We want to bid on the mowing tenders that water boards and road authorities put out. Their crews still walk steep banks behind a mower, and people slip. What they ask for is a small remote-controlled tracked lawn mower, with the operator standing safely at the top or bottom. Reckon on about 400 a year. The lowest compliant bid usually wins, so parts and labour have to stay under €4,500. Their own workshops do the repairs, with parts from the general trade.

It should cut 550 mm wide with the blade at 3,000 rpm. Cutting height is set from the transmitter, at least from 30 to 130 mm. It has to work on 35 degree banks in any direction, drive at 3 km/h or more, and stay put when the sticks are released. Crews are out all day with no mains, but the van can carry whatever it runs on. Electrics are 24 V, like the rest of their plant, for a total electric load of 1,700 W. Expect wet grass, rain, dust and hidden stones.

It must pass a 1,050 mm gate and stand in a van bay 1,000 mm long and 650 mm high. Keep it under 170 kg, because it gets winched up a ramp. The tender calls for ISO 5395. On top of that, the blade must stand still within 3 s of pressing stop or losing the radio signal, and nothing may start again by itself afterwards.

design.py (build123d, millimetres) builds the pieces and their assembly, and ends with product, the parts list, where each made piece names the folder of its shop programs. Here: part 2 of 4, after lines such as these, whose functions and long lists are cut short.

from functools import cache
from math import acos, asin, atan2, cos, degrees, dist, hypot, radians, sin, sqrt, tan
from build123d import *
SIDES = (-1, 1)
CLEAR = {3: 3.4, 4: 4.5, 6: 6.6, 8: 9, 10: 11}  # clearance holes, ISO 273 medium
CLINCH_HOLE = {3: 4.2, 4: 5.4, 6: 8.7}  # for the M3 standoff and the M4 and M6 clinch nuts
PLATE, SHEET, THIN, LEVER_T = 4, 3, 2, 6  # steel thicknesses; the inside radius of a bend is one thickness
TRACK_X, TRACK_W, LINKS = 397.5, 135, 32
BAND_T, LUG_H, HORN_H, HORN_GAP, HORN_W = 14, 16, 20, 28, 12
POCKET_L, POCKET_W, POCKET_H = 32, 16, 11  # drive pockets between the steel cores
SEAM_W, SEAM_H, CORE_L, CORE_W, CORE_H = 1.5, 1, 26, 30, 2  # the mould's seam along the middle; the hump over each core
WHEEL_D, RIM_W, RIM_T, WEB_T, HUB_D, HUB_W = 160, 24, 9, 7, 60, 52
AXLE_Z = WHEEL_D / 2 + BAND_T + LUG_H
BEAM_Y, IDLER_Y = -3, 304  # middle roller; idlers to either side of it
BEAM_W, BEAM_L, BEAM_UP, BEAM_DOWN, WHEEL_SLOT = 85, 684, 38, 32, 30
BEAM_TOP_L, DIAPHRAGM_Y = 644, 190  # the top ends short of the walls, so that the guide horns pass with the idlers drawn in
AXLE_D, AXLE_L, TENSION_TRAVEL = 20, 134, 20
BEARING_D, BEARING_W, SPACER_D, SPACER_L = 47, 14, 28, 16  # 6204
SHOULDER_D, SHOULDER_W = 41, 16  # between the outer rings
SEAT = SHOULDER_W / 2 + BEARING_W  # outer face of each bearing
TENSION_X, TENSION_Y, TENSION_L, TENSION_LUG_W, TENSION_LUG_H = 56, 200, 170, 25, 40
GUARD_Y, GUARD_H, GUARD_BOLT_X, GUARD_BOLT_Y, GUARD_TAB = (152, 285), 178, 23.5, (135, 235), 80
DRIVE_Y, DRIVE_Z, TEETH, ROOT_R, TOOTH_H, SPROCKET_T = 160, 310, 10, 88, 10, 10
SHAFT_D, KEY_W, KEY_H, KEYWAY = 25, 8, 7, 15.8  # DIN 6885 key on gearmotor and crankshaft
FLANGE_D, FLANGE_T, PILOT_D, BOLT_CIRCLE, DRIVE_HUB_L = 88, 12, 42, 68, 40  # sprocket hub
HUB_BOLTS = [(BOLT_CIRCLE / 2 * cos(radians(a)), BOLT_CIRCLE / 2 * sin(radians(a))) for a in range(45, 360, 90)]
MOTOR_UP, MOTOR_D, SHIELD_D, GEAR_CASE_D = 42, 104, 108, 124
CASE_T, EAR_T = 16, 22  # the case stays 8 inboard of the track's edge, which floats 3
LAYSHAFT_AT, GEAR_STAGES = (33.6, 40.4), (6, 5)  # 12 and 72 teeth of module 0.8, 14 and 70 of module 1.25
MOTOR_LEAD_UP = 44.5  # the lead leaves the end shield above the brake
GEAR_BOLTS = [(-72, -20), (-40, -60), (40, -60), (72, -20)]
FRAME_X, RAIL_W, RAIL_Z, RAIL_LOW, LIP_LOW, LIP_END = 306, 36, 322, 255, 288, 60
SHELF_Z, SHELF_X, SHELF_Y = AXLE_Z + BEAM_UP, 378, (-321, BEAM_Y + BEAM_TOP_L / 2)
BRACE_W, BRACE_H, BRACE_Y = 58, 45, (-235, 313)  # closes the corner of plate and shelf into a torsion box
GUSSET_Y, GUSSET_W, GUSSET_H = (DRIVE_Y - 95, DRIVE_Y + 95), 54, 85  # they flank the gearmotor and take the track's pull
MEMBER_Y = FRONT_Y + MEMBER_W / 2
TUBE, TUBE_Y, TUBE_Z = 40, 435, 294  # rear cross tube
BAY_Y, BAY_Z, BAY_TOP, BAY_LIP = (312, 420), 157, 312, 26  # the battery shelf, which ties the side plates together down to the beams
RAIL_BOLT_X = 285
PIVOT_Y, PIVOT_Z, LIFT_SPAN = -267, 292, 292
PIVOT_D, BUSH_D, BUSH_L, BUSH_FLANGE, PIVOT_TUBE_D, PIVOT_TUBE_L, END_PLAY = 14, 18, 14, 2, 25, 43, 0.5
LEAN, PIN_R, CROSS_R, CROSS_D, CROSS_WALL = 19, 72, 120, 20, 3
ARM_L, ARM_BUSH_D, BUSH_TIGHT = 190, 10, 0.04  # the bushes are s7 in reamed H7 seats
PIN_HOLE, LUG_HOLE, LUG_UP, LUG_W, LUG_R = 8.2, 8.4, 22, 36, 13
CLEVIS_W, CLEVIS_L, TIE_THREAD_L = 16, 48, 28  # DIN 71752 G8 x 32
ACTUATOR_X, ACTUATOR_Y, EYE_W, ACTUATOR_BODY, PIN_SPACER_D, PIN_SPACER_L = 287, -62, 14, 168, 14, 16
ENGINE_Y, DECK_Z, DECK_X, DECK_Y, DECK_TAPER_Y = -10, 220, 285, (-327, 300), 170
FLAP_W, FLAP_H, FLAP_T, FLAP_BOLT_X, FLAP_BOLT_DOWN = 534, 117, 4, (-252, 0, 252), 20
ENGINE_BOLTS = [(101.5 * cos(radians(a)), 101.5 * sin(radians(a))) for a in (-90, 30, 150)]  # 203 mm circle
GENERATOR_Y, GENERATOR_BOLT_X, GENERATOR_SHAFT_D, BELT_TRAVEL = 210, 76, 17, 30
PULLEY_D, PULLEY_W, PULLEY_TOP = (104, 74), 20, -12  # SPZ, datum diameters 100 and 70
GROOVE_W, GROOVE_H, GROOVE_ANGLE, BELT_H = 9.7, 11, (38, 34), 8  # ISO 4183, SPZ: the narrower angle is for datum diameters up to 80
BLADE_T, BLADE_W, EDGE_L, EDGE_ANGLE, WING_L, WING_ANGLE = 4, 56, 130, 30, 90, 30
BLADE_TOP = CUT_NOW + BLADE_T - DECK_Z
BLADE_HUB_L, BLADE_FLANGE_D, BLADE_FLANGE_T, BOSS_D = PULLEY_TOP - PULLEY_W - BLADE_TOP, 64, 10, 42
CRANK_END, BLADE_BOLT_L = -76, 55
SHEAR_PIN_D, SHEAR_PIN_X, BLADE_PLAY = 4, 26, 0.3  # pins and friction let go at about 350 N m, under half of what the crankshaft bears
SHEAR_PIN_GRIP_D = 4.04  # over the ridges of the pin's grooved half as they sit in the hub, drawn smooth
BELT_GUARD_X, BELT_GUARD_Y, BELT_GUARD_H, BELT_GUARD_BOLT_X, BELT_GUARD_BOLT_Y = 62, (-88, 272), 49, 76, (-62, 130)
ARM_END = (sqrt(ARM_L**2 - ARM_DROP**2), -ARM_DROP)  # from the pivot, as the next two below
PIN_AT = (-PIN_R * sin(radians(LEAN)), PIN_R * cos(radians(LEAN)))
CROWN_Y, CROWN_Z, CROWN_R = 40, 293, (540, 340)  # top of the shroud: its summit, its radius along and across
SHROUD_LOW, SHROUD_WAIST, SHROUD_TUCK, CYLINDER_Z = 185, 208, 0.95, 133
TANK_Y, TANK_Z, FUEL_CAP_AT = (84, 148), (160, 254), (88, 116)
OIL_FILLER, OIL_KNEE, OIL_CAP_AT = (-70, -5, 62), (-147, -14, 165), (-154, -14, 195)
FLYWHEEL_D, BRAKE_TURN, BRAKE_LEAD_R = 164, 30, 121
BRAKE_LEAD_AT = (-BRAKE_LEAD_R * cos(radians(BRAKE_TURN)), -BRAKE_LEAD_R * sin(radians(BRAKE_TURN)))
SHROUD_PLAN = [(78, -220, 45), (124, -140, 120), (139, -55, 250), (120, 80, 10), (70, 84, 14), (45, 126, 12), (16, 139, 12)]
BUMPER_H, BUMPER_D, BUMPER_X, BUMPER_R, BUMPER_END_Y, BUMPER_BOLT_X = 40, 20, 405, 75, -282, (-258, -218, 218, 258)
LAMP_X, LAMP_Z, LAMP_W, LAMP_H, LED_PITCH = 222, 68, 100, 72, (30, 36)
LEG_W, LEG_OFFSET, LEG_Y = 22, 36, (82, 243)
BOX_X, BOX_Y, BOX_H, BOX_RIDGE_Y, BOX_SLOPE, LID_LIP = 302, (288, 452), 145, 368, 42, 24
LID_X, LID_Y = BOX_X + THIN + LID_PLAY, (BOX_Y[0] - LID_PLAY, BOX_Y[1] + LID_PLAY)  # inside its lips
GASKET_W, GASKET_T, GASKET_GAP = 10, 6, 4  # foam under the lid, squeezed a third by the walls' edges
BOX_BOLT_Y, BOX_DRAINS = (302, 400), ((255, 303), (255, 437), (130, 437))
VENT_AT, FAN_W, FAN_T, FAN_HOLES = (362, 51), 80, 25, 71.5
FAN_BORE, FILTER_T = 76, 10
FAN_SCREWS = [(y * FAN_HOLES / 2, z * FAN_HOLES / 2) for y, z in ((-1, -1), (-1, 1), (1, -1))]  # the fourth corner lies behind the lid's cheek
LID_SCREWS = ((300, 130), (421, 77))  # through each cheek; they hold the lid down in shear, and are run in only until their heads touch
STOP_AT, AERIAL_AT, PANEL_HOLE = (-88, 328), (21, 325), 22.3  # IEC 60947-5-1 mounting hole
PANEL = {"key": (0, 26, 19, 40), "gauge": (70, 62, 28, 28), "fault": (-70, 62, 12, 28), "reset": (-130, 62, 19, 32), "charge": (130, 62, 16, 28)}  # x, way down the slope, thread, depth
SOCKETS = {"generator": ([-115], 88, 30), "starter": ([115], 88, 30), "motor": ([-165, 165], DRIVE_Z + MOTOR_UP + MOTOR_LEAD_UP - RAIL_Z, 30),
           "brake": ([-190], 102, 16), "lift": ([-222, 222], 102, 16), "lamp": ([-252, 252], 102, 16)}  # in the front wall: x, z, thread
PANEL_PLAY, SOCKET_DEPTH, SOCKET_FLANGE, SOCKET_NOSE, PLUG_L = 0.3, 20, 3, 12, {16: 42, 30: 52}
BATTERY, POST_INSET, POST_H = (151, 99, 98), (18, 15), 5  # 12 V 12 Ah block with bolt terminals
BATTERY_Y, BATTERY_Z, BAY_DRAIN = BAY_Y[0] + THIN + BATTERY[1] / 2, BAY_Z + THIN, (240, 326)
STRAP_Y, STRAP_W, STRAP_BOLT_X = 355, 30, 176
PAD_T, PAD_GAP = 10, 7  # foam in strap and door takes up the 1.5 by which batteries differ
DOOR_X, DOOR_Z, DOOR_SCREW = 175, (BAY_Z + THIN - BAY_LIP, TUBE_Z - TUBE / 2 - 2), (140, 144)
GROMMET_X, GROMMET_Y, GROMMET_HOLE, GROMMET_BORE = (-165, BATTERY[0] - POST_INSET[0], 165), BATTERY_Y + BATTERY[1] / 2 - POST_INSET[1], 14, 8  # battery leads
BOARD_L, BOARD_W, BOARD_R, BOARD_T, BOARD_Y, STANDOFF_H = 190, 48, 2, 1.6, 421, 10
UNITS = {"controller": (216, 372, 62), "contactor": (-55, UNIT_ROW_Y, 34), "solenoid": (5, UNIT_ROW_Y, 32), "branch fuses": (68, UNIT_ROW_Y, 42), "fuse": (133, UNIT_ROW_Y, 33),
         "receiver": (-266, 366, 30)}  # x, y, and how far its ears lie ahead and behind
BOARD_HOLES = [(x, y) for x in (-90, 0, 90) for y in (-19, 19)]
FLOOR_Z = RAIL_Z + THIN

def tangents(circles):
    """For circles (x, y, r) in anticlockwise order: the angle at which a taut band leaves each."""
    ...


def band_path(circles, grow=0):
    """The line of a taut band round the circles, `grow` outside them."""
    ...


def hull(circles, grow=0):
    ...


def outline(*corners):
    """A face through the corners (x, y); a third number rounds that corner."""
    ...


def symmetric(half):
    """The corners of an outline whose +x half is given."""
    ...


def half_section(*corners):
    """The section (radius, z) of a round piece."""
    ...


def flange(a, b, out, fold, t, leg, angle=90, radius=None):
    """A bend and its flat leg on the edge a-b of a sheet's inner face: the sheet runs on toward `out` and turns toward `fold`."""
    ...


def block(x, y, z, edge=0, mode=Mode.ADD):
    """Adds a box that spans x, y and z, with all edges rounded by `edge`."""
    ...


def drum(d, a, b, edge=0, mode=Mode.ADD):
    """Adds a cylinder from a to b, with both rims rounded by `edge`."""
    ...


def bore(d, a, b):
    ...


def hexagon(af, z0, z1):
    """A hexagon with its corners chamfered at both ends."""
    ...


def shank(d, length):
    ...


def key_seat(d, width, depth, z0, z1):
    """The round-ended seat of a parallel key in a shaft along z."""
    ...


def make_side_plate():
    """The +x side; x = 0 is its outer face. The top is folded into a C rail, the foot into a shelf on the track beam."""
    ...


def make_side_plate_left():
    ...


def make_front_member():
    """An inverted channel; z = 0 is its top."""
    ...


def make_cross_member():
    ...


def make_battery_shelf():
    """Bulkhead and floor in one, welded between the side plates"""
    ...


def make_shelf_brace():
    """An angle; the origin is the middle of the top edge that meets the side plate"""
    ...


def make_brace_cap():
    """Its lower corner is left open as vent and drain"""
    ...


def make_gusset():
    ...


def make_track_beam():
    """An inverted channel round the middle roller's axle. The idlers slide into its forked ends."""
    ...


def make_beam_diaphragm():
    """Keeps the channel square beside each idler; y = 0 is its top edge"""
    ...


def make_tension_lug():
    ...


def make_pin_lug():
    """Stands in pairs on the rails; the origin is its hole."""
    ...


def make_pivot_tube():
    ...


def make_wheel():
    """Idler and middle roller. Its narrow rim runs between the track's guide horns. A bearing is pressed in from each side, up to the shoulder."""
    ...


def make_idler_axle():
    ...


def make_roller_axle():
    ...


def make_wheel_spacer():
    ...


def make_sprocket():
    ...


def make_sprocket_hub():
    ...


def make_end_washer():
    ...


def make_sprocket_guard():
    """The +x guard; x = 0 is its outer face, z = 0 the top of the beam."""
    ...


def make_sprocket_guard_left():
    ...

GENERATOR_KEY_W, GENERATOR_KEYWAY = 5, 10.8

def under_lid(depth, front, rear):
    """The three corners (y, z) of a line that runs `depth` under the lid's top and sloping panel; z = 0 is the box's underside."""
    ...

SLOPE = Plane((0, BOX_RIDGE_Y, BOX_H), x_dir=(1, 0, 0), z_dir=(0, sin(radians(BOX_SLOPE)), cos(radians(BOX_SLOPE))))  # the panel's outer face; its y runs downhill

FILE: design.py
def make_battery_strap():
    """Holds both batteries down and together; z = 0 is the shelf"""
    x, y, under = BATTERY[0] + PAD_GAP - THIN, STRAP_W / 2, BATTERY[2] + PAD_GAP
    with BuildPart() as strap:
        block((-x, x), (-y, y), (under, under + THIN))
        for s in SIDES:
            add(flange((s * x, -y, under), (s * x, y, under), (s, 0, 0), (0, 0, -1), THIN, under - 3 * THIN))
            add(flange((s * (x + 2 * THIN), -y, 2 * THIN), (s * (x + 2 * THIN), y, 2 * THIN), (0, 0, -1), (s, 0, 0), THIN, 25))
            bore(CLINCH_HOLE[6], (s * STRAP_BOLT_X, 0, 0), (s * STRAP_BOLT_X, 0, THIN))
    return strap.part


def make_battery_door():
    """Shuts the bay under the rear tube, and presses the batteries against the bulkhead"""
    with BuildPart() as door:
        with BuildSketch():
            with Locations((0, sum(DOOR_Z) / 2)):
                RectangleRounded(2 * DOOR_X, DOOR_Z[1] - DOOR_Z[0], 6)
            with Locations(*[(s * DOOR_SCREW[0], DOOR_SCREW[1]) for s in SIDES]):
                Circle(CLEAR[6] / 2, mode=Mode.SUBTRACT)
        extrude(amount=THIN)
    return door.part


def make_control_board():
    with BuildPart() as board:
        with BuildSketch():
            RectangleRounded(BOARD_L, BOARD_W, BOARD_R)
            with Locations(*BOARD_HOLES):
                Circle(1.6, mode=Mode.SUBTRACT)
        extrude(amount=BOARD_T)
    return board.part


# ---------------------------------------------------------------- bought: track and belt

TRACK_WHEELS = [(DRIVE_Y, DRIVE_Z, ROOT_R), (BEAM_Y - IDLER_Y, AXLE_Z, WHEEL_D / 2), (BEAM_Y + IDLER_Y, AXLE_Z, WHEEL_D / 2)]
SPROCKET_PHASE = tangents(TRACK_WHEELS)[-1]  # a tooth lies in the pocket where the track runs on


def make_track():
    """Endless band with two rows of Y lugs outside, and guide horns and drive pockets inside."""
    # In use its upper run sags by 20 to 30; drawn taut, without its steel cores and cords
    cord, sink = band_path(TRACK_WHEELS, BAND_T / 2), 4
    start = cord.param_at_point(Vector(DRIVE_Y, DRIVE_Z) + Vector(ROOT_R + BAND_T / 2, 0).rotate(Axis.Z, SPROCKET_PHASE))

    def station(link):
        where = (start + link / LINKS) % 1
        point, run = cord.position_at(where), cord.tangent_at(where)
        return Location(Plane((0, point.X, point.Y), x_dir=(1, 0, 0), z_dir=(0, run.Y, -run.X)))

    with BuildPart():
        with BuildSketch(Plane.XY.offset(BAND_T / 2 - sink)):
            Polygon((67, 0), (54, 9), (50, 23), (33, 23), (30, 10), (22, 4), (11, 4), (11, -14), (31, -20), (38, -13), (45, -13), (52, -21), (67, -21), align=None)
        lug = extrude(amount=LUG_H + sink, taper=12)
    with BuildPart() as horns:
        for s in SIDES:
            extrude(Plane.YZ.offset(s * HORN_GAP / 2) * outline((-14, -3), (14, -3), (5, -BAND_T / 2 - HORN_H), (-5, -BAND_T / 2 - HORN_H)), HORN_W, dir=(s, 0, 0))
    with BuildPart():
        with BuildSketch(Plane.XY.offset(BAND_T / 2 - sink)):
            Rectangle(CORE_W, CORE_L)
        hump = extrude(amount=CORE_H + sink, taper=30)
    link = [Pos(0, 2) * lug, Rot(0, 0, 180) * Pos(0, 2) * lug, hump, *horns.solids()]
    pocket = Solid.make_box(POCKET_W, POCKET_L, POCKET_H + sink, Plane((-POCKET_W / 2, -POCKET_L / 2, -BAND_T / 2 - sink)))
    with BuildPart() as track:
        with BuildSketch(Plane.YZ):
            add(hull(TRACK_WHEELS, BAND_T))
            add(hull(TRACK_WHEELS), mode=Mode.SUBTRACT)
        extrude(amount=TRACK_W / 2, both=True)
        with BuildSketch(Plane.YZ):
            add(hull(TRACK_WHEELS, BAND_T + SEAM_H))
            add(hull(TRACK_WHEELS, BAND_T / 2), mode=Mode.SUBTRACT)
        extrude(amount=SEAM_W / 2, both=True)
        add([station(k) * pocket for k in range(LINKS)], mode=Mode.SUBTRACT, clean=False)
        add([station(k + 0.5) * solid for k in range(LINKS) for solid in link], clean=False)
        split(bisect_by=Plane.XY)  # the lugs flatten on the ground
    return track.part


def make_belt():
    pulleys = [(0, 0, PULLEY_D[0] / 2), (0, GENERATOR_Y, PULLEY_D[1] / 2)]
    path, narrow = band_path(pulleys), GROOVE_W / 2 - BELT_H * tan(radians(GROOVE_ANGLE[0] / 2))
    start, run = path.position_at(0), path.tangent_at(0)
    with BuildPart() as belt:
        with BuildSketch(Plane(start, x_dir=(-run.Y, run.X, 0), z_dir=run)):
            Polygon((0, -GROOVE_W / 2), (BELT_H, -narrow), (BELT_H, narrow), (0, GROOVE_W / 2), align=None)
        sweep(path=path)
    return belt.part


# ---------------------------------------------------------------- bought: track gearmotor; x = 0 is its mounting face, the origin lies on its output axis
# Gears are drawn as their pitch cylinders and bearings as plain rings

HUB_SEAT = TRACK_X - SPROCKET_T / 2 - FLANGE_T - FRAME_X
DRIVE_KEY, CRANK_KEY, GENERATOR_KEY = (3, 35), (-70, -14), (-30, -14)  # ends of the keys along their shafts
SHAFT_TAP, LEAD_BOSS_X = 28, -80
motor_axis = lambda x: (x, 0, MOTOR_UP)
layshaft_axis = lambda x: (x, *LAYSHAFT_AT)
output_axis = lambda x: (x, 0, 0)


def make_gear_case():
    """Only the flange stands beside the track's edge; the housing of the second stage lies inside the track's loop."""
    with BuildPart() as case:
        with BuildSketch(Plane.YZ):
            add(hull([(0, 0, GEAR_CASE_D / 2), (*LAYSHAFT_AT, 35), (0, MOTOR_UP, GEAR_CASE_D / 2)]))
        extrude(amount=CASE_T)
        with BuildSketch(Plane.YZ):
            for y, z in GEAR_BOLTS:
                add(hull([(0, 0, 24), (y, z, 11)]))
        extrude(amount=EAR_T)
        with BuildSketch(Plane.YZ):
            add(hull([(0, 0, 51), (*LAYSHAFT_AT, 20)]))
        extrude(amount=46)
        drum(36, layshaft_axis(40), layshaft_axis(54), 2)
        drum(68, output_axis(40), output_axis(72), 2)
        drum(SHIELD_D, motor_axis(-12), motor_axis(2), 1)
        bore(16, motor_axis(-12), motor_axis(13.5))
        bore(28, motor_axis(-12), motor_axis(-4))
        for d, start, end in ((28, -6, 2.5), (61, 2.5, 13.5), (22, 13.5, 42), (28, 42, 50)):
            bore(d, layshaft_axis(start), layshaft_axis(end))
        for d, start, end in ((35, 6, 16), (93, 16, 42), (48, 42, 55), (55, 55, 72)):
            bore(d, output_axis(start), output_axis(end))
        for y, z in GEAR_BOLTS:
            bore(8, (0, y, z), (EAR_T, y, z))
    return case.part


def ring(outside, inside, length, edge=0):
    with BuildPart() as tube:
        drum(outside, (0, 0, 0), (0, 0, length), edge)
        bore(inside, (0, 0, 0), (0, 0, length))
    return tube.part


def make_motor_can():
    with BuildPart() as can:
        drum(MOTOR_D, motor_axis(-56), motor_axis(-12))
        bore(MOTOR_D - 8, motor_axis(-56), motor_axis(-12))
    return can.part


def make_motor_stator():
    with BuildPart() as stator:
        with BuildSketch(Plane.YZ.offset(-52)):
            with Locations((0, MOTOR_UP)):
                Circle(MOTOR_D / 2 - 4)
                Circle(32.5, mode=Mode.SUBTRACT)
                with PolarLocations(37, 12):
                    Rectangle(12, 4, mode=Mode.SUBTRACT)
        extrude(amount=36)
    return stator.part


def make_motor_rotor():
    with BuildPart() as rotor:
        drum(64, motor_axis(-52), motor_axis(-16))
        drum(11.94, motor_axis(-86), motor_axis(3))
        drum(9.6, motor_axis(3), motor_axis(13))  # pinion
        drum(17, motor_axis(-55.9), motor_axis(-12.1))
        drum(48, motor_axis(-80), motor_axis(-76))  # brake disc
    return rotor.part


def make_motor_shield():
    with BuildPart() as shield:
        drum(SHIELD_D, motor_axis(-68), motor_axis(-56), 2)
        drum(18, *[(x, 0, MOTOR_UP + MOTOR_LEAD_UP) for x in (LEAD_BOSS_X, -60)], 1)  # grips the lead
        bore(28, motor_axis(-64), motor_axis(-56))
        bore(16, motor_axis(-68), motor_axis(-56))
    return shield.part


def make_motor_brake():
    with BuildPart() as brake:
        drum(70, motor_axis(-92), motor_axis(-68), 3)
        block((-96, -90), (-6, 6), (MOTOR_UP - 46, MOTOR_UP + 8), 1.5)  # release lever, to push the mower by hand
        bore(52, motor_axis(-80.3), motor_axis(-75.7))
        bore(16, motor_axis(-88), motor_axis(-68))
    return brake.part


def make_layshaft():
    with BuildPart() as shaft:
        drum(11.94, layshaft_axis(-5.9), layshaft_axis(49.9))
        drum(17, layshaft_axis(2.1), layshaft_axis(3.5))
        drum(57.6, layshaft_axis(3.5), layshaft_axis(12.5))  # first wheel
        drum(17.5, layshaft_axis(12.5), layshaft_axis(41.9))  # second pinion
    return shaft.part


def make_output_shaft():
    """Along z, which points outward; z = 0 is the hub's shoulder."""
    end = DRIVE_HUB_L - 1
    with BuildPart() as shaft:
        for d, start, stop in ((16.94, 6.1, 16.1), (22, 16.1, 18), (87.5, 18, 40), (36, 40, 54.9), (29.94, 54.9, HUB_SEAT)):  # tail journal, second wheel, main journal
            drum(d, (0, 0, start - HUB_SEAT), (0, 0, stop - HUB_SEAT))
        drum(SHAFT_D - 0.02, (0, 0, 0), (0, 0, end))
        extrude(key_seat(SHAFT_D, KEY_W, 4, *DRIVE_KEY), KEY_H, mode=Mode.SUBTRACT)
        bore(10, (0, 0, end), (0, 0, end - SHAFT_TAP))
    return shaft.part


def make_output_seal():
    """A lip seal: its rim is tight in the case, its lip on the shaft."""
    with BuildPart() as seal:
        revolve(half_section((27.7, 0), (27.7, 4), (16, 4), (14.7, 1), (14.7, 0), (16, 0), (17, 2.5), (26.2, 2.5), (26.2, 0)), Axis.Z)
    return seal.part


def make_key(d, width, height, depth, span):
    with BuildPart() as key:
        extrude(key_seat(d, width, depth, *span), height)
    return key.part


# ---------------------------------------------------------------- bought: linear actuator; the origin is its rear eye, its rod points to -y

ACTUATOR_MOTOR_UP, ACTUATOR_MOTOR_FLATS, WIPER_D, WIPER_T = 43, 38, 26, 4
ACTUATOR_AT = (ACTUATOR_Y, RAIL_Z + LUG_UP)
ACTUATOR_L = dist(ACTUATOR_AT, (PIVOT_Y + PIN_AT[0], PIVOT_Z + PIN_AT[1]))
ACTUATOR_TILT = degrees(asin((PIVOT_Z + PIN_AT[1] - ACTUATOR_AT[1]) / ACTUATOR_L))


def make_actuator_case():
    with BuildPart() as case:
        with BuildSketch(Plane.XZ.offset(22)):
            add(outline((-20, -17, 6), (20, -17, 6), (22, ACTUATOR_MOTOR_UP + 23, 16), (-22, ACTUATOR_MOTOR_UP + 23, 16)))
        extrude(amount=26, dir=(0, -1, 0))
        with BuildSketch(Plane.XZ.offset(48)):
            RectangleRounded(36, 30, 6)
            with GridLocations(36, 12, 2, 2):
                Circle(1.5, mode=Mode.SUBTRACT)
        extrude(amount=ACTUATOR_BODY - 54)
        block((-18.5, 18.5), (7 - ACTUATOR_BODY, -ACTUATOR_BODY), (-15.5, 15.5), 2)
        with BuildSketch(Plane.YZ):
            SlotCenterPoint((-12, 0), (0, 0), 20)
        extrude(amount=EYE_W / 2, both=True)
        bore(8.1, (-EYE_W, 0, 0), (EYE_W, 0, 0))
        for x, z in ((-14, -11), (14, -11), (-14, 11), (14, 11)):
            drum(5, (x, 2 - ACTUATOR_BODY, z), (x, -2 - ACTUATOR_BODY, z), 0.8)  # screws of the end cap
        bore(20.08, (0, -ACTUATOR_BODY, 0), (0, -36, 0))
        bore(WIPER_D, (0, -ACTUATOR_BODY, 0), (0, WIPER_T - 1 - ACTUATOR_BODY, 0))
    return case.part


def make_actuator_motor():
    """A drawn can with two flats, a rolled rim at its foot, and a bearing boss."""
    with BuildPart() as motor:
        drum(43, (0, -48, ACTUATOR_MOTOR_UP), (0, -142, ACTUATOR_MOTOR_UP), 3)
        block((-22, 22), (-48, -142), [ACTUATOR_MOTOR_UP + s * ACTUATOR_MOTOR_FLATS / 2 for s in SIDES], mode=Mode.INTERSECT)
        drum(44, (0, -48, ACTUATOR_MOTOR_UP), (0, -53, ACTUATOR_MOTOR_UP), 1)
        drum(17, (0, -138, ACTUATOR_MOTOR_UP), (0, -148, ACTUATOR_MOTOR_UP), 2)
    return motor.part


def make_actuator_rod():
    """The origin is its eye."""
    with BuildPart() as rod:
        drum(20, (0, -10, 0), (0, 146, 0), 1)
        for s in SIDES:
            block((s * EYE_W / 2, s * EYE_W), (-11, 13), (-11, 11), mode=Mode.SUBTRACT)
        bore(8.1, (-EYE_W, 0, 0), (EYE_W, 0, 0))
    return rod.part


def make_clevis():
    """The origin is its pin; the rod leaves toward +y."""
    half = CLEVIS_W / 2
    with BuildPart() as clevis:
        block((-half, half), (-10, CLEVIS_L - 10), (-half, half), 1.5)
        drum(14, (0, CLEVIS_L - 12, 0), (0, CLEVIS_L, 0))
        block((-4, 4), (-10, 32), (-half, half), mode=Mode.SUBTRACT)
        bore(8.1, (-half, 0, 0), (half, 0, 0))
        bore(8, (0, 32, 0), (0, CLEVIS_L, 0))
    return clevis.part


# ---------------------------------------------------------------- bought: engine and generator, measured from the crankshaft on the deck
# The engine has a fixed governor and an automatic choke; block, tank and silencer are drawn solid

BLOWER_R = 112
BLOWER = [(0, 0, BLOWER_R), (0, -70, 92)]


def make_engine_block():
    with BuildPart() as engine:
        with BuildSketch():
            Circle(88)
            for x, y in ENGINE_BOLTS:
                add(hull([(0, 0, 50), (x, y, 14)]))
        extrude(amount=20)
        drum(59.6, (0, 0, 0), (0, 0, -8))  # spigot
        drum(170, (0, 0, 10), (0, 0, 150), 8)  # crankcase
        drum(78, (0, -60, CYLINDER_Z), (0, -235, CYLINDER_Z))  # barrel
        with BuildSketch(*[Plane.XZ.offset(y) for y in range(120, 200, 10)]):
            with Locations((0, CYLINDER_Z - 4)):
                RectangleRounded(108, 100, 14)
        extrude(amount=3)  # fins
        block((-54, 54), (-200, -244), (CYLINDER_Z - 48, CYLINDER_Z + 48), 6)  # head
        drum(32, (-40, -185, 115), (-72, -185, 115))  # exhaust port
        block((50, 100), (-185, -228), (100, 142), 5)  # carburettor
        drum(40, (78, -212, 104), (78, -212, 66), 6)  # float bowl
        drum(10, (78, -220, 72), (78, -240, 72), 1)  # its drain screw
        drum(12, (88, -220, 124), (88, -238, 124), 1)  # idle screw
        drum(24, OIL_FILLER, OIL_KNEE)
        with Locations(OIL_KNEE):
            Sphere(13)
        drum(24, OIL_KNEE, OIL_CAP_AT)
        drum(56, (98, 48, 60), (98, 48, 152), 5)  # starter motor
        with BuildSketch(Plane.XY.offset(148)):
            add(hull(BLOWER))
        extrude(amount=SHROUD_LOW - 148)  # blower housing
        with BuildSketch(Plane.XY.offset(SHROUD_LOW)):
            add(shroud_plan(SHROUD_TUCK))
            split(bisect_by=Plane.XZ.offset(2 - TANK_Y[0]))
        extrude(amount=6, dir=(0, 0, -1))
        bore(30.06, (0, 0, -8), (0, 0, SHROUD_LOW))
        bore(7, (*BRAKE_LEAD_AT, SHROUD_LOW - 6), (*BRAKE_LEAD_AT, SHROUD_LOW))
        for x, y in ENGINE_BOLTS:
            bore(8, (x, y, 0), (x, y, 20))
    return engine.part


def make_crankshaft():
    """With its flywheel and cooling fan."""
    with BuildPart() as crank:
        drum(30, (0, 0, PULLEY_TOP), (0, 0, 225))
        drum(SHAFT_D - 0.02, (0, 0, CRANK_END), (0, 0, PULLEY_TOP))
        drum(44, (0, 0, SHROUD_LOW + 0.1), (0, 0, 200))
        drum(FLYWHEEL_D, (0, 0, 192), (0, 0, 218), 3)
        with Locations((0, 0, 228)):
            with PolarLocations(60, 16):
                Box(36, 3, 24)
        extrude(key_seat(SHAFT_D, KEY_W, 4, *CRANK_KEY), KEY_H, mode=Mode.SUBTRACT)
        bore(10, (0, 0, CRANK_END), (0, 0, CRANK_END + SHAFT_TAP))
    return crank.part


def make_flywheel_brake():
    """Its spring puts the pad on the flywheel's rim and its switch earths the ignition, unless its solenoid holds both off. Drawn held off"""
    rim, back = FLYWHEEL_D / 2, BRAKE_LEAD_R + 5
    with BuildPart() as brake:
        block((-back, -rim - 2), (-16, 16), (SHROUD_LOW, SHROUD_LOW + 5))
        block((-rim - 8, 2 - rim), (-16, 16), (SHROUD_LOW, 215))  # lever and pad
        drum(26, (-rim - 8, 0, 202), (2 - back, 0, 202), 1)  # solenoid
        bore(FLYWHEEL_D + 1, (0, 0, SHROUD_LOW), (0, 0, 215))
    return brake.part


@cache
def shroud_plan(size=1):
    return outline(*symmetric([(size * x, size * y, size * r) for x, y, r in SHROUD_PLAN]))


@cache
def crown(lift=0):
    """All that lies under the shroud's doubly curved top, raised by `lift`."""
    along, across = CROWN_R
    top, half = CROWN_Z + lift, 160
    edge = top - across + sqrt(across**2 - half**2)
    axis = Axis((0, CROWN_Y, top - along), (1, 0, 0))
    with BuildPart() as dome:
        with BuildSketch(Plane.XZ.offset(-CROWN_Y)) as section:
            with BuildLine():
                ThreePointArc((-half, edge), (0, top), (half, edge))
                Polyline((half, edge), (half, 0), (-half, 0), (-half, edge))
            make_face()
        revolve(section.sketch.rotate(axis, -20), axis, 65)
    return dome.part


def upright(plan, lift, mode, foot=SHROUD_WAIST):
    """A plan drawn up through the shroud: what lies under its raised top (INTERSECT) or over it (SUBTRACT)."""
    with BuildPart() as prism:
        extrude(Plane.XY.offset(foot) * plan, 140, dir=(0, 0, 1))
        add(crown(lift), mode=mode)
    return prism.part


def make_engine_shroud():
    panel = [(116, 48, 8), (84, 38, 20), (54, -19, 40), (32, -85, 100), (27, -180, 5), (74, -135, 80), (112, -55, 100)]
    spine = [(22, -180, 6), (27, -85, 100), (49, -18, 40), (76, 40, 20), (60, 82, 10), (40, 120, 8), (20, 129, 3), (20, 56)]
    nose = [(30, -191), (62, -170), (52, -196), (32, -208)]
    field = offset(outline(*panel).faces()[0], -4.5).faces()[0]
    grid = [(22 + 12 * i + 6 * (j % 2), -166 + 10.5 * j) for i in range(9) for j in range(21)]
    holes = [(s * x, y) for s in SIDES for x, y in grid if field.is_inside((x, y, 0))]
    with BuildPart() as shroud:
        add(upright(shroud_plan(), 0, Mode.INTERSECT))
        fillet(shroud.faces().sort_by(SortBy.AREA)[-1].edges(), 6)
        loft([Plane.XY.offset(SHROUD_LOW) * shroud_plan(SHROUD_TUCK), Plane.XY.offset(SHROUD_WAIST) * shroud_plan()], ruled=True)
        with BuildSketch(Plane.XY.offset(SHROUD_LOW)):
            add(shroud_plan(0.99))
            split(bisect_by=Plane.XZ.offset(110))
        extrude(amount=5, dir=(0, 0, 1))  # ledge round the nose
        add(upright(outline(*symmetric(spine)), 3, Mode.INTERSECT))
        add(upright(outline(*symmetric([(13, -172, 11), (13, -54)])), 1, Mode.SUBTRACT), mode=Mode.SUBTRACT)  # channel along the spine
        add(upright(outline(*symmetric(nose)), 1.5, Mode.INTERSECT))
        for s in SIDES:
            add(upright(outline(*[(s * c[0], *c[1:]) for c in panel]), -2, Mode.SUBTRACT), mode=Mode.SUBTRACT)
        drum(98, (0, -2, CROWN_Z - 9), (0, -2, CROWN_Z + 3), 1)  # badge boss
        add(upright(shroud_plan(0.93), -7, Mode.INTERSECT, SHROUD_LOW), mode=Mode.SUBTRACT)
        block((-140, 140), (TANK_Y[0] - 0.5, TANK_Y[1]), (SHROUD_LOW, TANK_Z[1] + 2), mode=Mode.SUBTRACT)
        drum(168, (0, 0, SHROUD_LOW), (0, 0, 245), mode=Mode.SUBTRACT)  # room for the flywheel
        bore(70, (*FUEL_CAP_AT, TANK_Z[1]), (*FUEL_CAP_AT, 320))
        with Locations((0, -212, SHROUD_LOW + 16)), GridLocations(11, 0, 7, 1):
            Box(5, 24, 16, rotation=(0, 25, 0), mode=Mode.SUBTRACT)  # louvres in the nose
        with BuildSketch(Plane.XY.offset(SHROUD_WAIST + 20)):
            with Locations(*holes):
                Circle(3.2)
            with Locations((0, -95)), GridLocations(0, 16, 1, 5):
                Rectangle(13, 8)
            with Locations((0, 82)), GridLocations(0, 11, 1, 5):
                Rectangle(24, 4)
            for r, middle, half in [(r, a, 16) for r in (56, 65) for a in (48, 132)] + [(r, a, 3) for r in (57, 64, 71) for a in (-69, -111)]:
                SlotArc(Edge.make_circle(r, start_angle=middle - half, end_angle=middle + half), 4)
        extrude(amount=100, mode=Mode.SUBTRACT)
    return shroud.part


def make_fuel_tank():
    with BuildPart() as tank:
        block((-126, 126), TANK_Y, TANK_Z, 12)
        bore(2 * BLOWER_R + 1, (0, 0, TANK_Z[0]), (0, 0, SHROUD_LOW))
        drum(44, (*FUEL_CAP_AT, TANK_Z[1] - 4), (*FUEL_CAP_AT, 278))
    return tank.part


def make_fuel_cap():
    with BuildPart() as cap:
        drum(64, (0, 0, 0), (0, 0, 26), 4)
        with Locations((0, 0, 12)), PolarLocations(31, 6):
            Box(5, 8, 16)  # grip ribs
    return cap.part


def make_oil_cap():
    with BuildPart() as cap:
        drum(43, (0, 0, 0), (0, 0, 27), 5)
    return cap.part


def make_starter_handle():
    with BuildPart() as handle:
        for (x, z), (a, b) in zip(((0, 0), (4, 14), (15, 42), (24, 64)), ((9, 11), (12, 17), (9, 14), (6, 8))):
            with BuildSketch(Plane.XY.offset(z)):
                with Locations((x, 0)):
                    Ellipse(a, b)
        loft()
    return handle.part


def make_valve_cover():
    """A pressing with an ear at each bolt and a raised panel. z = 0 lies on the cylinder head."""
    bolts = GridLocations(86, 82, 2, 2)
    with BuildPart() as cover:
        with BuildSketch():
            RectangleRounded(98, 94, 14)
            with bolts:
                Circle(10)
        extrude(amount=4)
        with BuildSketch(Plane.XY.offset(4)):
            add(outline((-30, -44, 10), (30, -44, 10), (45, -25, 10), (45, 25, 10), (30, 44, 10), (-30, 44, 10), (-45, 25, 10), (-45, -25, 10)))
        extrude(amount=20, taper=10)
        fillet(cover.edges().group_by(Axis.Z)[-1], 5)
        with BuildSketch(Plane.XY.offset(24)):
            RectangleRounded(58, 56, 12)
        extrude(amount=2, taper=45)
        with bolts:
            add(hexagon(10, 4, 10))
    return cover.part


def make_silencer():
    """Inside its ribbed heat shield."""
    with BuildPart() as silencer:
        block((-160, -72), (-208, -80), (45, 144), 10)
        for x in range(-148, -80, 14):
            block((x - 3, x + 3), (-186, -94), (139, 150), 2.5, Mode.SUBTRACT)
            block((x - 3, x + 3), (-214, -204), (70, 132), 2.5, Mode.SUBTRACT)
        for z in range(66, 130, 14):
            block((-166, -156), (-190, -98), (z - 3, z + 3), 2.5, Mode.SUBTRACT)
        drum(20, (-116, -196, 60), (-116, -220, 60))  # blows forward, away from leads and tank
        bore(17, (-116, -196, 60), (-116, -220, 60))
    return silencer.part


def make_air_cleaner():
    with BuildPart() as cleaner:
        block((100, 204), (-204, -32), (52, 126), 8)
        block((100, 207), (-207, -29), (120, 158), 8)  # lid
        block((168, 184), (-180, -56), (152, 162), 3, Mode.SUBTRACT)
        for y in (-170, -66):
            block((160, 196), (y - 12, y + 12), (150, 164), 3)  # catches
        extrude(Plane.XY.offset(147) * hull(BLOWER, 1), 20, dir=(0, 0, 1), mode=Mode.SUBTRACT)
    return cleaner.part


def make_plug_cap():
    with BuildPart() as cap:
        drum(16, (0, 0, 0), (-20, 0, 0), 2)
        drum(19, (-22, -8, -2), (-22, 30, 14), 4)
    return cap.part


def make_generator():
    with BuildPart() as generator:
        with BuildSketch():
            for s in SIDES:
                add(hull([(0, 0, 60), (s * GENERATOR_BOLT_X, 0, 13)]))
        extrude(amount=20)
        drum(120, (0, 0, 10), (0, 0, 92), 8)
        with Locations((0, 0, 92)), PolarLocations(36, 18):
            Box(26, 4, 8, mode=Mode.SUBTRACT)
        block((-66, -40), (22, 52), (50, 86), 3)  # regulator
        bore(22.06, (0, 0, 0), (0, 0, 80))
        bore(84, (0, 0, 24), (0, 0, 66))
        for s in SIDES:
            bore(8, (s * GENERATOR_BOLT_X, 0, 0), (s * GENERATOR_BOLT_X, 0, 20))
    return generator.part


def make_generator_rotor():
    end = PULLEY_TOP - PULLEY_W + 1
    with BuildPart() as rotor:
        drum(22, (0, 0, PULLEY_TOP), (0, 0, 79.9))
        drum(83, (0, 0, 24.1), (0, 0, 65))
        drum(GENERATOR_SHAFT_D - 0.02, (0, 0, end), (0, 0, PULLEY_TOP))
        extrude(key_seat(GENERATOR_SHAFT_D, GENERATOR_KEY_W, 3, *GENERATOR_KEY), 5, mode=Mode.SUBTRACT)
        bore(8, (0, 0, end), (0, 0, end + 22))
    return rotor.part


def make_generator_capacitor():
    with BuildPart() as capacitor:
        drum(30, (-66, 38, 70), (-160, 38, 70), 2)
    return capacitor.part


# ---------------------------------------------------------------- bought: lamps and electrics

def make_lamp_body():
    """The origin is the foot of its bracket; it shines toward -y."""
    x, z = LAMP_W / 2, (LAMP_Z - LAMP_H / 2, LAMP_Z + LAMP_H / 2)
    with BuildPart() as lamp:
        block((-x, x), (-20, 8), z, 5)
        block((4 - x, x - 4), (-20, -8), (z[0] + 3, z[1] - 3), mode=Mode.SUBTRACT)
        with Locations((0, 11, LAMP_Z)), GridLocations(10, 0, 9, 1):
            Box(2.5, 10, LAMP_H - 14)
        block((-14, 14), (-14, 14), (0, 20), 2)
        block((-20, 20), (-8, 6), (16, z[0] + 2), 2)
        bore(8, (0, 0, 0), (0, 0, 20))
    return lamp.part


def make_lamp_reflector():
    with BuildPart() as reflector:
        Box(LAMP_W - 8, LAMP_H - 6, 10, align=(Align.CENTER, Align.CENTER, Align.MIN))
        with Locations((0, 0, 2)), GridLocations(*LED_PITCH, 3, 2):
            Cone(5, 14, 8, align=(Align.CENTER, Align.CENTER, Align.MIN), mode=Mode.SUBTRACT)
            Cylinder(3, 4)
    return reflector.part


def make_lamp_lens():
    with BuildPart() as lens:
        Box(LAMP_W - 8, LAMP_H - 6, 2, align=(Align.CENTER, Align.CENTER, Align.MIN))
    return lens.part


def make_battery():
    x, y, z = BATTERY[0] / 2, BATTERY[1] / 2, BATTERY[2]
    with BuildPart() as battery:
        block((-x, x), (-y, y), (0, z), 3)
        for s in SIDES:
            drum(12, *[(s * (x - POST_INSET[0]), y - POST_INSET[1], z + up) for up in (0, POST_H)])
    return battery.part


def make_battery_pad():
    """Lines the strap's top and legs."""
    x, top, low = BATTERY[0] + PAD_GAP, BATTERY[2] + PAD_GAP, BATTERY[2] / 3
    with BuildPart() as pad:
        section = outline(*symmetric([(x - PAD_T, top - PAD_T), (x - PAD_T, low), (x, low), (x, top, THIN)]))
        extrude(Plane.XZ * section, STRAP_W / 2, both=True)
    return pad.part


def make_door_pad():
    with BuildPart() as pad:
        Box(2 * DOOR_SCREW[0], PAD_T, STRAP_W, align=(Align.CENTER, Align.MAX, Align.CENTER))
    return pad.part


def make_lid_gasket():
    """A frame of foam strip, stuck to the lid's underside."""
    with BuildPart() as gasket:
        section = outline(*[(*corner, THIN) for corner in under_lid(THIN, *LID_Y)], *under_lid(THIN + GASKET_T, *LID_Y)[::-1])
        extrude(Plane.YZ * section, LID_X, both=True)
        block((GASKET_W - LID_X, LID_X - GASKET_W), (LID_Y[0] + GASKET_W, LID_Y[1] - GASKET_W), (0, BOX_H), mode=Mode.SUBTRACT)
    return gasket.part


def make_grommet():
    """z = 0 is the sheet's underside."""
    bore_r, groove, rim = GROMMET_BORE / 2, GROMMET_HOLE / 2, GROMMET_HOLE / 2 + 2
    with BuildPart() as grommet:
        revolve(half_section((bore_r, -2), (rim - 1.5, -2), (rim, 0), (groove, 0), (groove, THIN), (rim, THIN), (rim - 1.5, THIN + 2), (bore_r, THIN + 2)), Axis.Z)
    return grommet.part


def ears(span, width):
    """Adds the foot by which a unit is screwed down."""
    block((-span - 7, span + 7), (-width / 2, width / 2), (0, 3))
    for s in SIDES:
        bore(CLEAR[4], (s * span, 0, 0), (s * span, 0, 3))


def make_track_controller():
    with BuildPart() as controller:
        block((-53, 53), (-31, 31), (0, 42), 2)
        with Locations((0, 0, 42)), GridLocations(0, 8, 1, 7):
            Box(106, 4, 12, mode=Mode.SUBTRACT)
        ears(UNITS["controller"][2], 50)
    return controller.part


# Terminal studs: x, y and height on each unit
CONTACTOR_STUDS, SOLENOID_STUDS, FUSE_STUDS = [(x, 0, 70) for x in (-13, 13)], [(0, y, 64) for y in (-11, 11)], [(x, 0, 28) for x in (-15, 15)]
BRANCH_IN, BRANCH_STUDS = (FUSE_STUDS[0][0], -14, 28), [(x, 14, 28) for x in (-24, -8, 8, 24)]


def studs(d, places):
    for x, y, high in places:
        drum(d, (x, y, 0), (x, y, high + 2))


def make_contactor():
    with BuildPart() as contactor:
        drum(48, (0, 0, 0), (0, 0, 60), 3)
        studs(8, CONTACTOR_STUDS)
        ears(UNITS["contactor"][2], 18)
    return contactor.part


def make_fuse_holder():
    with BuildPart() as holder:
        block((-26, 26), (-13, 13), (0, 20), 2)
        studs(6, FUSE_STUDS)
        ears(UNITS["fuse"][2], 18)
    return holder.part


def make_branch_fuse_box():
    with BuildPart() as holder:
        block((-35, 35), (-22, 22), (0, 18), 2)
        for x, _, _ in BRANCH_STUDS:
            block((x - 6, x + 6), (-7, 8), (16, 23), 1)  # the fuses
        studs(5, [BRANCH_IN, *BRANCH_STUDS])
        ears(UNITS["branch fuses"][2], 18)
    return holder.part


def make_receiver():
    with BuildPart() as receiver:
        block((-23, 23), (-14, 14), (0, 16), 2)
        ears(UNITS["receiver"][2], 14)
    return receiver.part


def make_starter_solenoid():
    with BuildPart() as solenoid:
        drum(42, (0, 0, 0), (0, 0, 40), 3)
        block((-21, 21), (-21, 21), (36, 52), 3)
        studs(6, SOLENOID_STUDS)
        ears(UNITS["solenoid"][2], 22)
    return solenoid.part


def make_fan_frame(thickness):
    """Of the fan, and of the filter behind each vent."""
    with BuildPart() as frame:
        with BuildSketch():
            RectangleRounded(FAN_W, FAN_W, 4)
            Circle(FAN_BORE / 2, mode=Mode.SUBTRACT)
            with GridLocations(FAN_HOLES, FAN_HOLES, 2, 2):
                Circle(CLEAR[4] / 2, mode=Mode.SUBTRACT)
        extrude(amount=thickness)
    return frame.part


def make_filter_mat():
    with BuildPart() as mat:
        drum(FAN_BORE, (0, 0, 0), (0, 0, FILTER_T - 2))
    return mat.part


def make_fan():
    with BuildPart() as fan:
        add(make_fan_frame(FAN_T))
        drum(32, (0, 0, 2), (0, 0, FAN_T))
        with Locations((0, 0, FAN_T / 2)), PolarLocations(25.5, 7):
            Box(22, 18, 1.2, rotation=(40, 0, 0))
        with Locations((0, 0, FAN_T - 1)), PolarLocations(27, 4, 45):
            Box(26, 3, 2)
    return fan.part


def panel_unit(d, bezel, rise, depth):
    """A switch, lamp or gauge, as deep as its terminals reach; z = 0 is the panel's face."""
    with BuildPart() as unit:
        drum(bezel, (0, 0, 0), (0, 0, rise), 0.8)
        drum(d, (0, 0, 0), (0, 0, -depth))
    return unit.part


def make_panel_unit(name, bezel, rise):
    _, _, d, depth = PANEL[name]
    return panel_unit(d, bezel, rise, depth)

def make_stop_switch():
    return panel_unit(PANEL_HOLE - PANEL_PLAY, 32, 11, 36)


def make_stop_button():
    """Its head is dished, and its rim fluted for twisting."""
    with BuildPart() as button:
        revolve(half_section((0, 11), (15, 11), (15, 16), (20, 20, 2), (20, 28, 2), (15, 29), (12, 27.5), (0, 27)), Axis.Z)
        with Locations((0, 0, 24)), PolarLocations(23, 8):
            Cylinder(4, 14, mode=Mode.SUBTRACT)
    return button.part


def make_key_switch():
    with BuildPart() as switch:
        add(make_panel_unit("key", 23, 5))
        block((-1, 1), (-4, 4), (5, 9))
        drum(16, (-2, 0, 15), (2, 0, 15), 1)
    return switch.part


def make_aerial():
    with BuildPart() as aerial:
        revolve(half_section((0, -12), (3.15, -12), (3.15, 0), (7, 0), (7, 6), (8, 6), (8, 14), (7.5, 15), (7, 67, 2), (0, 67)), Axis.Z)
    return aerial.part


def make_panel_nut(d):
    with BuildPart() as nut:
        add(hexagon(d + 5, 0, 4))
        Hole(d / 2)
    return nut.part


def make_aerial_nut():
    with BuildPart() as nut:
        add(hexagon(8, 0, 2.4))
        Hole(3.15)
    return nut.part


def make_socket(d):
    """A sealed round panel socket with a key in its mouth; z = 0 is the wall's outer face."""
    mouth, end = d / 2 - 2.5, SOCKET_FLANGE + SOCKET_NOSE
    with BuildPart() as socket:
        drum(d, (0, 0, -SOCKET_DEPTH), (0, 0, end))
        drum(d + 7, (0, 0, 0), (0, 0, SOCKET_FLANGE), 0.5)
        bore(2 * mouth, (0, 0, SOCKET_FLANGE), (0, 0, end))
        block((-1, 1), (mouth - 1.5, mouth + 1), (SOCKET_FLANGE, end))
    return socket.part


def make_plug(d):
    """With its screwed coupling ring and its cable grip; z = 0 lies on the socket's flange."""
    r, nose, ring_end = d / 2, d / 2 - 2.7, SOCKET_NOSE + 5
    with BuildPart() as plug:
        revolve(half_section((0, 1), (nose, 1), (nose, SOCKET_NOSE), (r, SOCKET_NOSE), (r, 1), (r + 3.5, 1), (r + 3.5, ring_end, 1), (r, ring_end),
                             (r, PLUG_L[d] - 10), (0.75 * r, PLUG_L[d]), (0, PLUG_L[d])), Axis.Z)
        block((-1.2, 1.2), (nose - 1.5, nose + 1), (0, SOCKET_NOSE), mode=Mode.SUBTRACT)
    return plug.part


PLUG_RIB = 0.04  # the plugs have soft barbed ribs that stand 0.5 over the tubes' bores; drawn smooth and squeezed


def make_tube_plug():
    rib = CROSS_D / 2 - CROSS_WALL + PLUG_RIB
    with BuildPart() as plug:
        revolve(half_section((0, 2.5), (CROSS_D / 2, 2.5, 1.5), (CROSS_D / 2, 0), (rib, 0), (rib, -8), (rib - 1, -10), (5, -10), (5, 0), (0, 0)), Axis.Z)
    return plug.part


def make_bumper_plug():
    with BuildPart() as plug:
        with BuildSketch():
            RectangleRounded(BUMPER_D, BUMPER_H, 2 * THIN)
        extrude(amount=3)
        fillet(plug.edges().group_by(Axis.Z)[-1], 1.5)
        with BuildSketch():
            RectangleRounded(BUMPER_D - 2 * (THIN - PLUG_RIB), BUMPER_H - 2 * (THIN - PLUG_RIB), THIN + PLUG_RIB)
            RectangleRounded(BUMPER_D - 4 * THIN, BUMPER_H - 4 * THIN, 1, mode=Mode.SUBTRACT)
        extrude(amount=-12)
    return plug.part


# ---------------------------------------------------------------- bought: standard parts

HEX = {4: (7, 2.8, 3.2, 5), 6: (10, 4, 5.2, 7), 8: (13, 5.3, 6.8, 9.2), 10: (16, 6.4, 8.4, 11.4)}  # across flats; heights of head, nut and lock nut


def make_hex_bolt(d, length):
    with BuildPart() as bolt:
        add(hexagon(HEX[d][0], 0, HEX[d][1]))
        revolve(shank(d, length), Axis.Z)
    return bolt.part


def make_flange_bolt(d, length):
    r = {6: 7.1, 8: 8.9, 10: 10.9}[d]
    with BuildPart() as bolt:
        add(hexagon({6: 10, 8: 13, 10: 15}[d], 0.5, d))
        revolve(half_section((0, 0), (r, 0), (r, 0.15 * d), (0.6 * d, 0.35 * d), (0, 0.35 * d)), Axis.Z)
        revolve(shank(d, length), Axis.Z)
    return bolt.part


def make_nut(d, locking=False):
    af, _, high, higher = HEX[d]
    with BuildPart() as nut:
        add(hexagon(af, 0, high))
        if locking:
            revolve(half_section((0, high), (0.47 * af, high), (0.4 * af, higher), (0, higher)), Axis.Z)
        Hole(d / 2)
    return nut.part


def make_button_screw(length):
    with BuildPart() as screw:
        revolve(half_section((0, 0), (5.25, 0), (5.25, 1.6, 1), (2.3, 3.3), (0, 3.3)), Axis.Z)
        revolve(shank(6, length), Axis.Z)
        with BuildSketch(Plane.XY.offset(1.2)):
            RegularPolygon(2, 6, major_radius=False)
        extrude(amount=3, mode=Mode.SUBTRACT)
    return screw.part


def make_pan_screw(d, length):
    r, high = {3: (2.8, 2.4), 4: (4, 3.1)}[d]
    with BuildPart() as screw:
        revolve(half_section((0, 0), (r, 0), (r, 0.45 * high), (0.6 * r, high), (0, high)), Axis.Z)
        revolve(shank(d, length), Axis.Z)
        with Locations((0, 0, high)), PolarLocations(0, 2, angular_range=180):
            Box(r, 0.2 * d, high, mode=Mode.SUBTRACT)
    return screw.part


def make_clinch_nut(d):
    r, high = {4: (3.95, 2), 6: (5.5, 4)}[d]
    with BuildPart() as nut:
        revolve(half_section((d / 2, -0.9), (CLINCH_HOLE[d] / 2, -0.9), (CLINCH_HOLE[d] / 2, 0), (r, 0), (r, high), (d / 2, high)), Axis.Z)
    return nut.part


def make_tension_screw():
    with BuildPart() as rod:
        revolve(shank(10, TENSION_L), Axis.Z)
    return rod.part


def make_pivot_bush():
    """z = 0 is the underside of its flange."""
    r = (BUSH_D + BUSH_TIGHT) / 2
    with BuildPart() as bush:
        revolve(half_section((PIVOT_D / 2, BUSH_FLANGE), (11, BUSH_FLANGE), (11, 0), (r, 0), (r, BUSH_FLANGE - BUSH_L), (PIVOT_D / 2, BUSH_FLANGE - BUSH_L)), Axis.Z)
    return bush.part


BALL_CIRCLE, BALL_D, INNER_RING_D = 33.5, 8, 28.6  # 6204; its balls are drawn as one ring that goes with the inner race


def make_bearing_outer_ring():
    with BuildPart() as race:
        add(ring(BEARING_D, INNER_RING_D + 0.1, BEARING_W, 0.3))
        with Locations((0, 0, BEARING_W / 2)):
            Torus(BALL_CIRCLE / 2, BALL_D / 2 + 0.05, mode=Mode.SUBTRACT)
    return race.part


def make_bearing_inner_ring():
    with BuildPart() as race:
        add(ring(INNER_RING_D, AXLE_D, BEARING_W))
        with Locations((0, 0, BEARING_W / 2)):
            Torus(BALL_CIRCLE / 2, BALL_D / 2)
    return race.part


def make_shear_pin():
    """ISO 8741. The grooved upper half grips in the hub; the plain half drives the blade, and is where it shears."""
    r, grip, length, edge = SHEAR_PIN_D / 2, SHEAR_PIN_GRIP_D / 2, BLADE_FLANGE_T + BLADE_T, 0.4
    with BuildPart() as pin:
        revolve(half_section((0, 0), (r - edge, 0), (r, edge), (r, length / 2), (grip, length / 2), (grip, length - edge), (grip - edge, length), (0, length)), Axis.Z)
    return pin.part


if __name__ == "__main__":
    # Ways to turn a piece's z axis
    DOWN, TO_FRONT, TO_REAR, OUTWARD, INWARD = Rot(180, 0, 0), Rot(90, 0, 0), Rot(-90, 0, 0), Rot(0, 90, 0), Rot(0, -90, 0)
    ON_EDGE = Location(Plane.YZ)  # a flat piece's x runs rearward, its y upward

    def side(s, x, y, z):
        """A place on side s whose x axis points outward."""
        return Pos(s * x, y, z) * Rot(0, 0, 0 if s > 0 else 180)

    def plate(s, x, y, z, t):
        """An upright plate of thickness t whose middle lies at x."""
        return Pos(s * x - t / 2, y, z) * ON_EDGE

    def across(s, y, z):
        """A plate that stands out square from a side plate."""
        return side(s, FRAME_X, y, z) * Pos(0, PLATE / 2) * TO_FRONT

    BEAM_TOP, BRACE_TOP, REAR_PIVOT_Y = AXLE_Z + BEAM_UP, SHELF_Z + PLATE + BRACE_H, PIVOT_Y + LIFT_SPAN
    WHEELS = [(s, BEAM_Y + e * IDLER_Y) for s in SIDES for e in (-1, 0, 1)]
    wheel_places = [side(s, TRACK_X, y, AXLE_Z) * OUTWARD for s, y in WHEELS]
    tensioners = [Pos(s * TRACK_X + k * TENSION_X, BEAM_Y, AXLE_Z) * Rot(-90 * e, 0, 0) for s in SIDES for e in SIDES for k in SIDES]  # z runs toward the idler
    gearmotors = [side(s, FRAME_X, DRIVE_Y, DRIVE_Z) for s in SIDES]
    hubs = [Pos(0, DRIVE_Y, DRIVE_Z) * Rot(SPROCKET_PHASE - 90, 0, 0) * side(s, FRAME_X + HUB_SEAT, 0, 0) * OUTWARD for s in SIDES]
    PIVOTS = [(s, y) for y in (PIVOT_Y, REAR_PIVOT_Y) for s in SIDES]  # front left, front right, rear left, rear right
    PIN_Z, ARM_Z = PIVOT_Z + PIN_AT[1], PIVOT_Z + ARM_END[1]
    actuators = [Pos(s * ACTUATOR_X, *ACTUATOR_AT) * Rot(-ACTUATOR_TILT, 0, 0) for s in SIDES]
    RAIL_LUG_X = (EYE_W + PLATE) / 2 + 0.25
    deck, box = Pos(0, ENGINE_Y, DECK_Z), Pos(0, 0, RAIL_Z)
    generator = deck * Pos(0, GENERATOR_Y, 0)
    flaps = [deck * Pos(0, DECK_Y[0], -FLAP_BOLT_DOWN) * TO_FRONT, deck * Pos(0, DECK_Y[1], -FLAP_BOLT_DOWN) * Rot(0, 0, 180) * TO_FRONT]
    belt_guard_holes = [deck * Pos(s * BELT_GUARD_BOLT_X, y, 0) for s in SIDES for y in BELT_GUARD_BOLT_Y]
    guard_holes = [Pos(s * (TRACK_X + GUARD_BOLT_X), y, BEAM_TOP) for s in SIDES for y in GUARD_BOLT_Y]
    lamps = [Pos(s * LAMP_X, MEMBER_Y, RAIL_Z) for s in SIDES]
    legs = [Pos(s * RAIL_BOLT_X, y, RAIL_Z) * Rot(0, 0, turn) for s in SIDES for y, turn in zip(LEG_Y, (0, 90 * s))]
    box_holes = [Pos(s * RAIL_BOLT_X, y, RAIL_Z) for s in SIDES for y in BOX_BOLT_Y]
    lid_holes = [box * Pos(s * (BOX_X + THIN), *at) * way for s, way in zip(SIDES, (INWARD, OUTWARD)) for at in LID_SCREWS]
    sockets = {name: [box * Pos(x, BOX_Y[0], z) * TO_FRONT for x in places] for name, (places, z, _) in SOCKETS.items()}
    SOCKETS_OF = {d: [name for name in SOCKETS if SOCKETS[name][2] == d] for d in PLUG_L}
    strap, door = Pos(0, STRAP_Y, BATTERY_Z), Pos(0, BAY_Y[1], 0) * Rot(0, 0, 180) * TO_FRONT
    door_holes = [door * Pos(s * DOOR_SCREW[0], DOOR_SCREW[1]) for s in SIDES]
    floor, lid_top = Pos(0, 0, FLOOR_Z), Pos(0, 0, RAIL_Z + BOX_H)
    filters = [box * Pos(-BOX_X, *VENT_AT) * OUTWARD, box * Pos(BOX_X, *VENT_AT) * INWARD]
    fan_holes = [Pos(0, *at) * filters[1] for at in FAN_SCREWS]
    panel = {name: box * Location(SLOPE) * Pos(x, y, 0) for name, (x, y, _, _) in PANEL.items()}
    stop, aerial, behind_panel = lid_top * Pos(*STOP_AT), lid_top * Pos(*AERIAL_AT), Pos(0, 0, -THIN) * DOWN

    m6x16, m8x20, m8x35, m10x25 = make_flange_bolt(6, 16), make_flange_bolt(8, 20), make_flange_bolt(8, 35), make_flange_bolt(10, 25)
    pin35, pin40, pin80 = make_hex_bolt(8, 35), make_hex_bolt(8, 40), make_hex_bolt(8, 80)
    lock6, lock8, lock10, nut8, nut10 = make_nut(6, True), make_nut(8, True), make_nut(10, True), make_nut(8), make_nut(10)
    clinch4, clinch6, pan3, pan4, button6 = make_clinch_nut(4), make_clinch_nut(6), make_pan_screw(3, 8), make_pan_screw(4, 10), make_button_screw(12)
    end_washer, bearing6001, nut19 = make_end_washer(), ring(28, 12, 8, 0.3), make_panel_nut(19)
    socket, plug = {d: make_socket(d) for d in PLUG_L}, {d: Pos(0, 0, SOCKET_FLANGE) * make_plug(d) for d in PLUG_L}

    def copies(piece, places):
        return [place * piece for place in places]

    assembly = Compound(children=[
        # frame weldment
        Pos(-FRAME_X, 0, 0) * make_side_plate_left(),  # Left side plate-1
        Pos(FRAME_X, 0, 0) * make_side_plate(),  # Right side plate-1
        Pos(0, MEMBER_Y, RAIL_Z) * make_front_member(),  # Front member-1
        Pos(0, TUBE_Y, TUBE_Z) * make_cross_member(),  # Cross member-1
        Pos(0, 0, 0) * make_battery_shelf(),  # Battery shelf-1
        *copies(make_track_beam(), [Pos(s * TRACK_X, BEAM_Y, AXLE_Z) for s in SIDES]),  # Track beam
        *copies(make_beam_diaphragm(), [Pos(s * TRACK_X, BEAM_Y + e * DIAPHRAGM_Y + SHEET / 2, BEAM_TOP - PLATE) * TO_FRONT for s in SIDES for e in SIDES]),  # Beam diaphragm
        *copies(make_shelf_brace(), [side(s, FRAME_X, sum(BRACE_Y) / 2, BRACE_TOP) for s in SIDES]),  # Shelf brace
        *copies(make_brace_cap(), [across(s, y - e * PLATE / 2, SHELF_Z + PLATE) for s in SIDES for e, y in zip(SIDES, BRACE_Y)]),  # Brace cap
        *copies(make_gusset(), [across(s, y, BRACE_TOP) for s in SIDES for y in GUSSET_Y]),  # Gusset
        *copies(make_tension_lug(), [Pos(s * TRACK_X, BEAM_Y + e * TENSION_Y, AXLE_Z) * side(k, BEAM_W / 2, 0, 0) * Pos(0, LEVER_T / 2) * TO_FRONT for s in SIDES for e in SIDES for k in SIDES]),  # Tension lug
        *copies(make_pivot_tube(), [side(s, FRAME_X, y, PIVOT_Z) * INWARD for s, y in PIVOTS]),  # Pivot tube
        *copies(make_pin_lug(), [plate(s, ACTUATOR_X + k * RAIL_LUG_X, *ACTUATOR_AT, PLATE) for s in SIDES for k in SIDES]),  # Actuator lug
        *copies(make_pivot_bush(), [side(s, x, y, PIVOT_Z) * way for s, y in PIVOTS for x, way in ((FRAME_X, OUTWARD), (FRAME_X - PIVOT_TUBE_L, INWARD))]),  # Pivot bush
        # running gear
        *copies(make_wheel(), wheel_places),  # Wheel
        *copies(make_bearing_outer_ring(), [at * Pos(0, 0, z) for at in wheel_places for z in (-SEAT, SHOULDER_W / 2)]),  # Wheel bearing outer ring
        *copies(make_bearing_inner_ring(), [at * Pos(0, 0, z) for at in wheel_places for z in (-SEAT, SHOULDER_W / 2)]),  # Wheel bearing inner ring
        *copies(make_wheel_spacer(), [at * Pos(0, 0, z) for at in wheel_places for z in (-SEAT - SPACER_L, SEAT)]),  # Wheel spacer
        *copies(make_idler_axle(), [at for at, (s, y) in zip(wheel_places, WHEELS) if y != BEAM_Y]),  # Idler axle
        *copies(make_roller_axle(), wheel_places[1::3]),  # Roller axle
        *copies(m10x25, [Pos(s * TRACK_X, BEAM_Y, AXLE_Z) * side(k, BEAM_W / 2, 0, 0) * OUTWARD for s in SIDES for k in SIDES]),  # Roller bolt
        *copies(make_tension_screw(), [at * Pos(0, 0, IDLER_Y + AXLE_D / 2) for at in tensioners]),  # Tension screw
        *copies(nut10, [at * Pos(0, 0, TENSION_Y + LEVER_T / 2) * Rot(0, 0, 30) for at in tensioners]),  # Tension nut
        *copies(nut10, [at * Pos(0, 0, TENSION_Y - LEVER_T / 2) * DOWN * Rot(0, 0, 30) for at in tensioners]),  # Tension lock nut
        *copies(make_track(), [Pos(s * TRACK_X, 0, 0) for s in SIDES]),  # Track
        Pos(-TRACK_X - BEAM_W / 2, 0, BEAM_TOP) * make_sprocket_guard_left(),  # Left sprocket guard-1
        Pos(TRACK_X + BEAM_W / 2, 0, BEAM_TOP) * make_sprocket_guard(),  # Right sprocket guard-1
        *copies(m6x16, [at * Pos(0, 0, SHEET) for at in guard_holes]),  # Guard bolt
        *copies(lock6, [at * Pos(0, 0, -PLATE) * DOWN for at in guard_holes]),  # Guard nut
        # track drives
        *copies(make_gear_case(), gearmotors),  # Gear case
        *copies(make_motor_can(), gearmotors),  # Motor can
        *copies(make_motor_stator(), gearmotors),  # Motor stator
        *copies(make_motor_rotor(), gearmotors),  # Motor rotor
        *copies(make_motor_shield(), gearmotors),  # Motor end shield
        *copies(make_motor_brake(), gearmotors),  # Motor brake
        *copies(bearing6001, [at * Pos(motor_axis(x)) * OUTWARD for at in gearmotors for x in (-64, -12)]),  # Rotor bearing
        *copies(make_layshaft(), gearmotors),  # Layshaft
        *copies(bearing6001, [at * Pos(layshaft_axis(x)) * OUTWARD for at in gearmotors for x in (-6, 42)]),  # Layshaft bearing
        *copies(ring(35, 17, 10, 0.3), [at * Pos(output_axis(6)) * OUTWARD for at in gearmotors]),  # Tail bearing
        *copies(ring(55, 30, 13, 0.5), [at * Pos(output_axis(55)) * OUTWARD for at in gearmotors]),  # Output bearing
        *copies(make_output_seal(), [at * Pos(68, 0, 0) * OUTWARD for at in gearmotors]),  # Output seal
        *copies(make_output_shaft(), hubs),  # Output shaft
        *copies(m8x20, [at * Pos(-PLATE, y, z) * INWARD for at in gearmotors for y, z in GEAR_BOLTS]),  # Gearmotor bolt
        *copies(make_key(SHAFT_D, KEY_W, KEY_H, 4, DRIVE_KEY), hubs),  # Drive key
        *copies(make_sprocket_hub(), hubs),  # Sprocket hub
        *copies(make_sprocket(), [at * Pos(0, 0, FLANGE_T) for at in hubs]),  # Sprocket
        *copies(m8x20, [at * Pos(0, 0, FLANGE_T + SPROCKET_T) * Pos(*hole) for at in hubs for hole in HUB_BOLTS]),  # Sprocket bolt
        *copies(end_washer, [at * Pos(0, 0, DRIVE_HUB_L) for at in hubs] + [deck * Pos(0, 0, BLADE_TOP - BLADE_T) * DOWN, generator * Pos(0, 0, PULLEY_TOP - PULLEY_W) * DOWN]),  # End washer
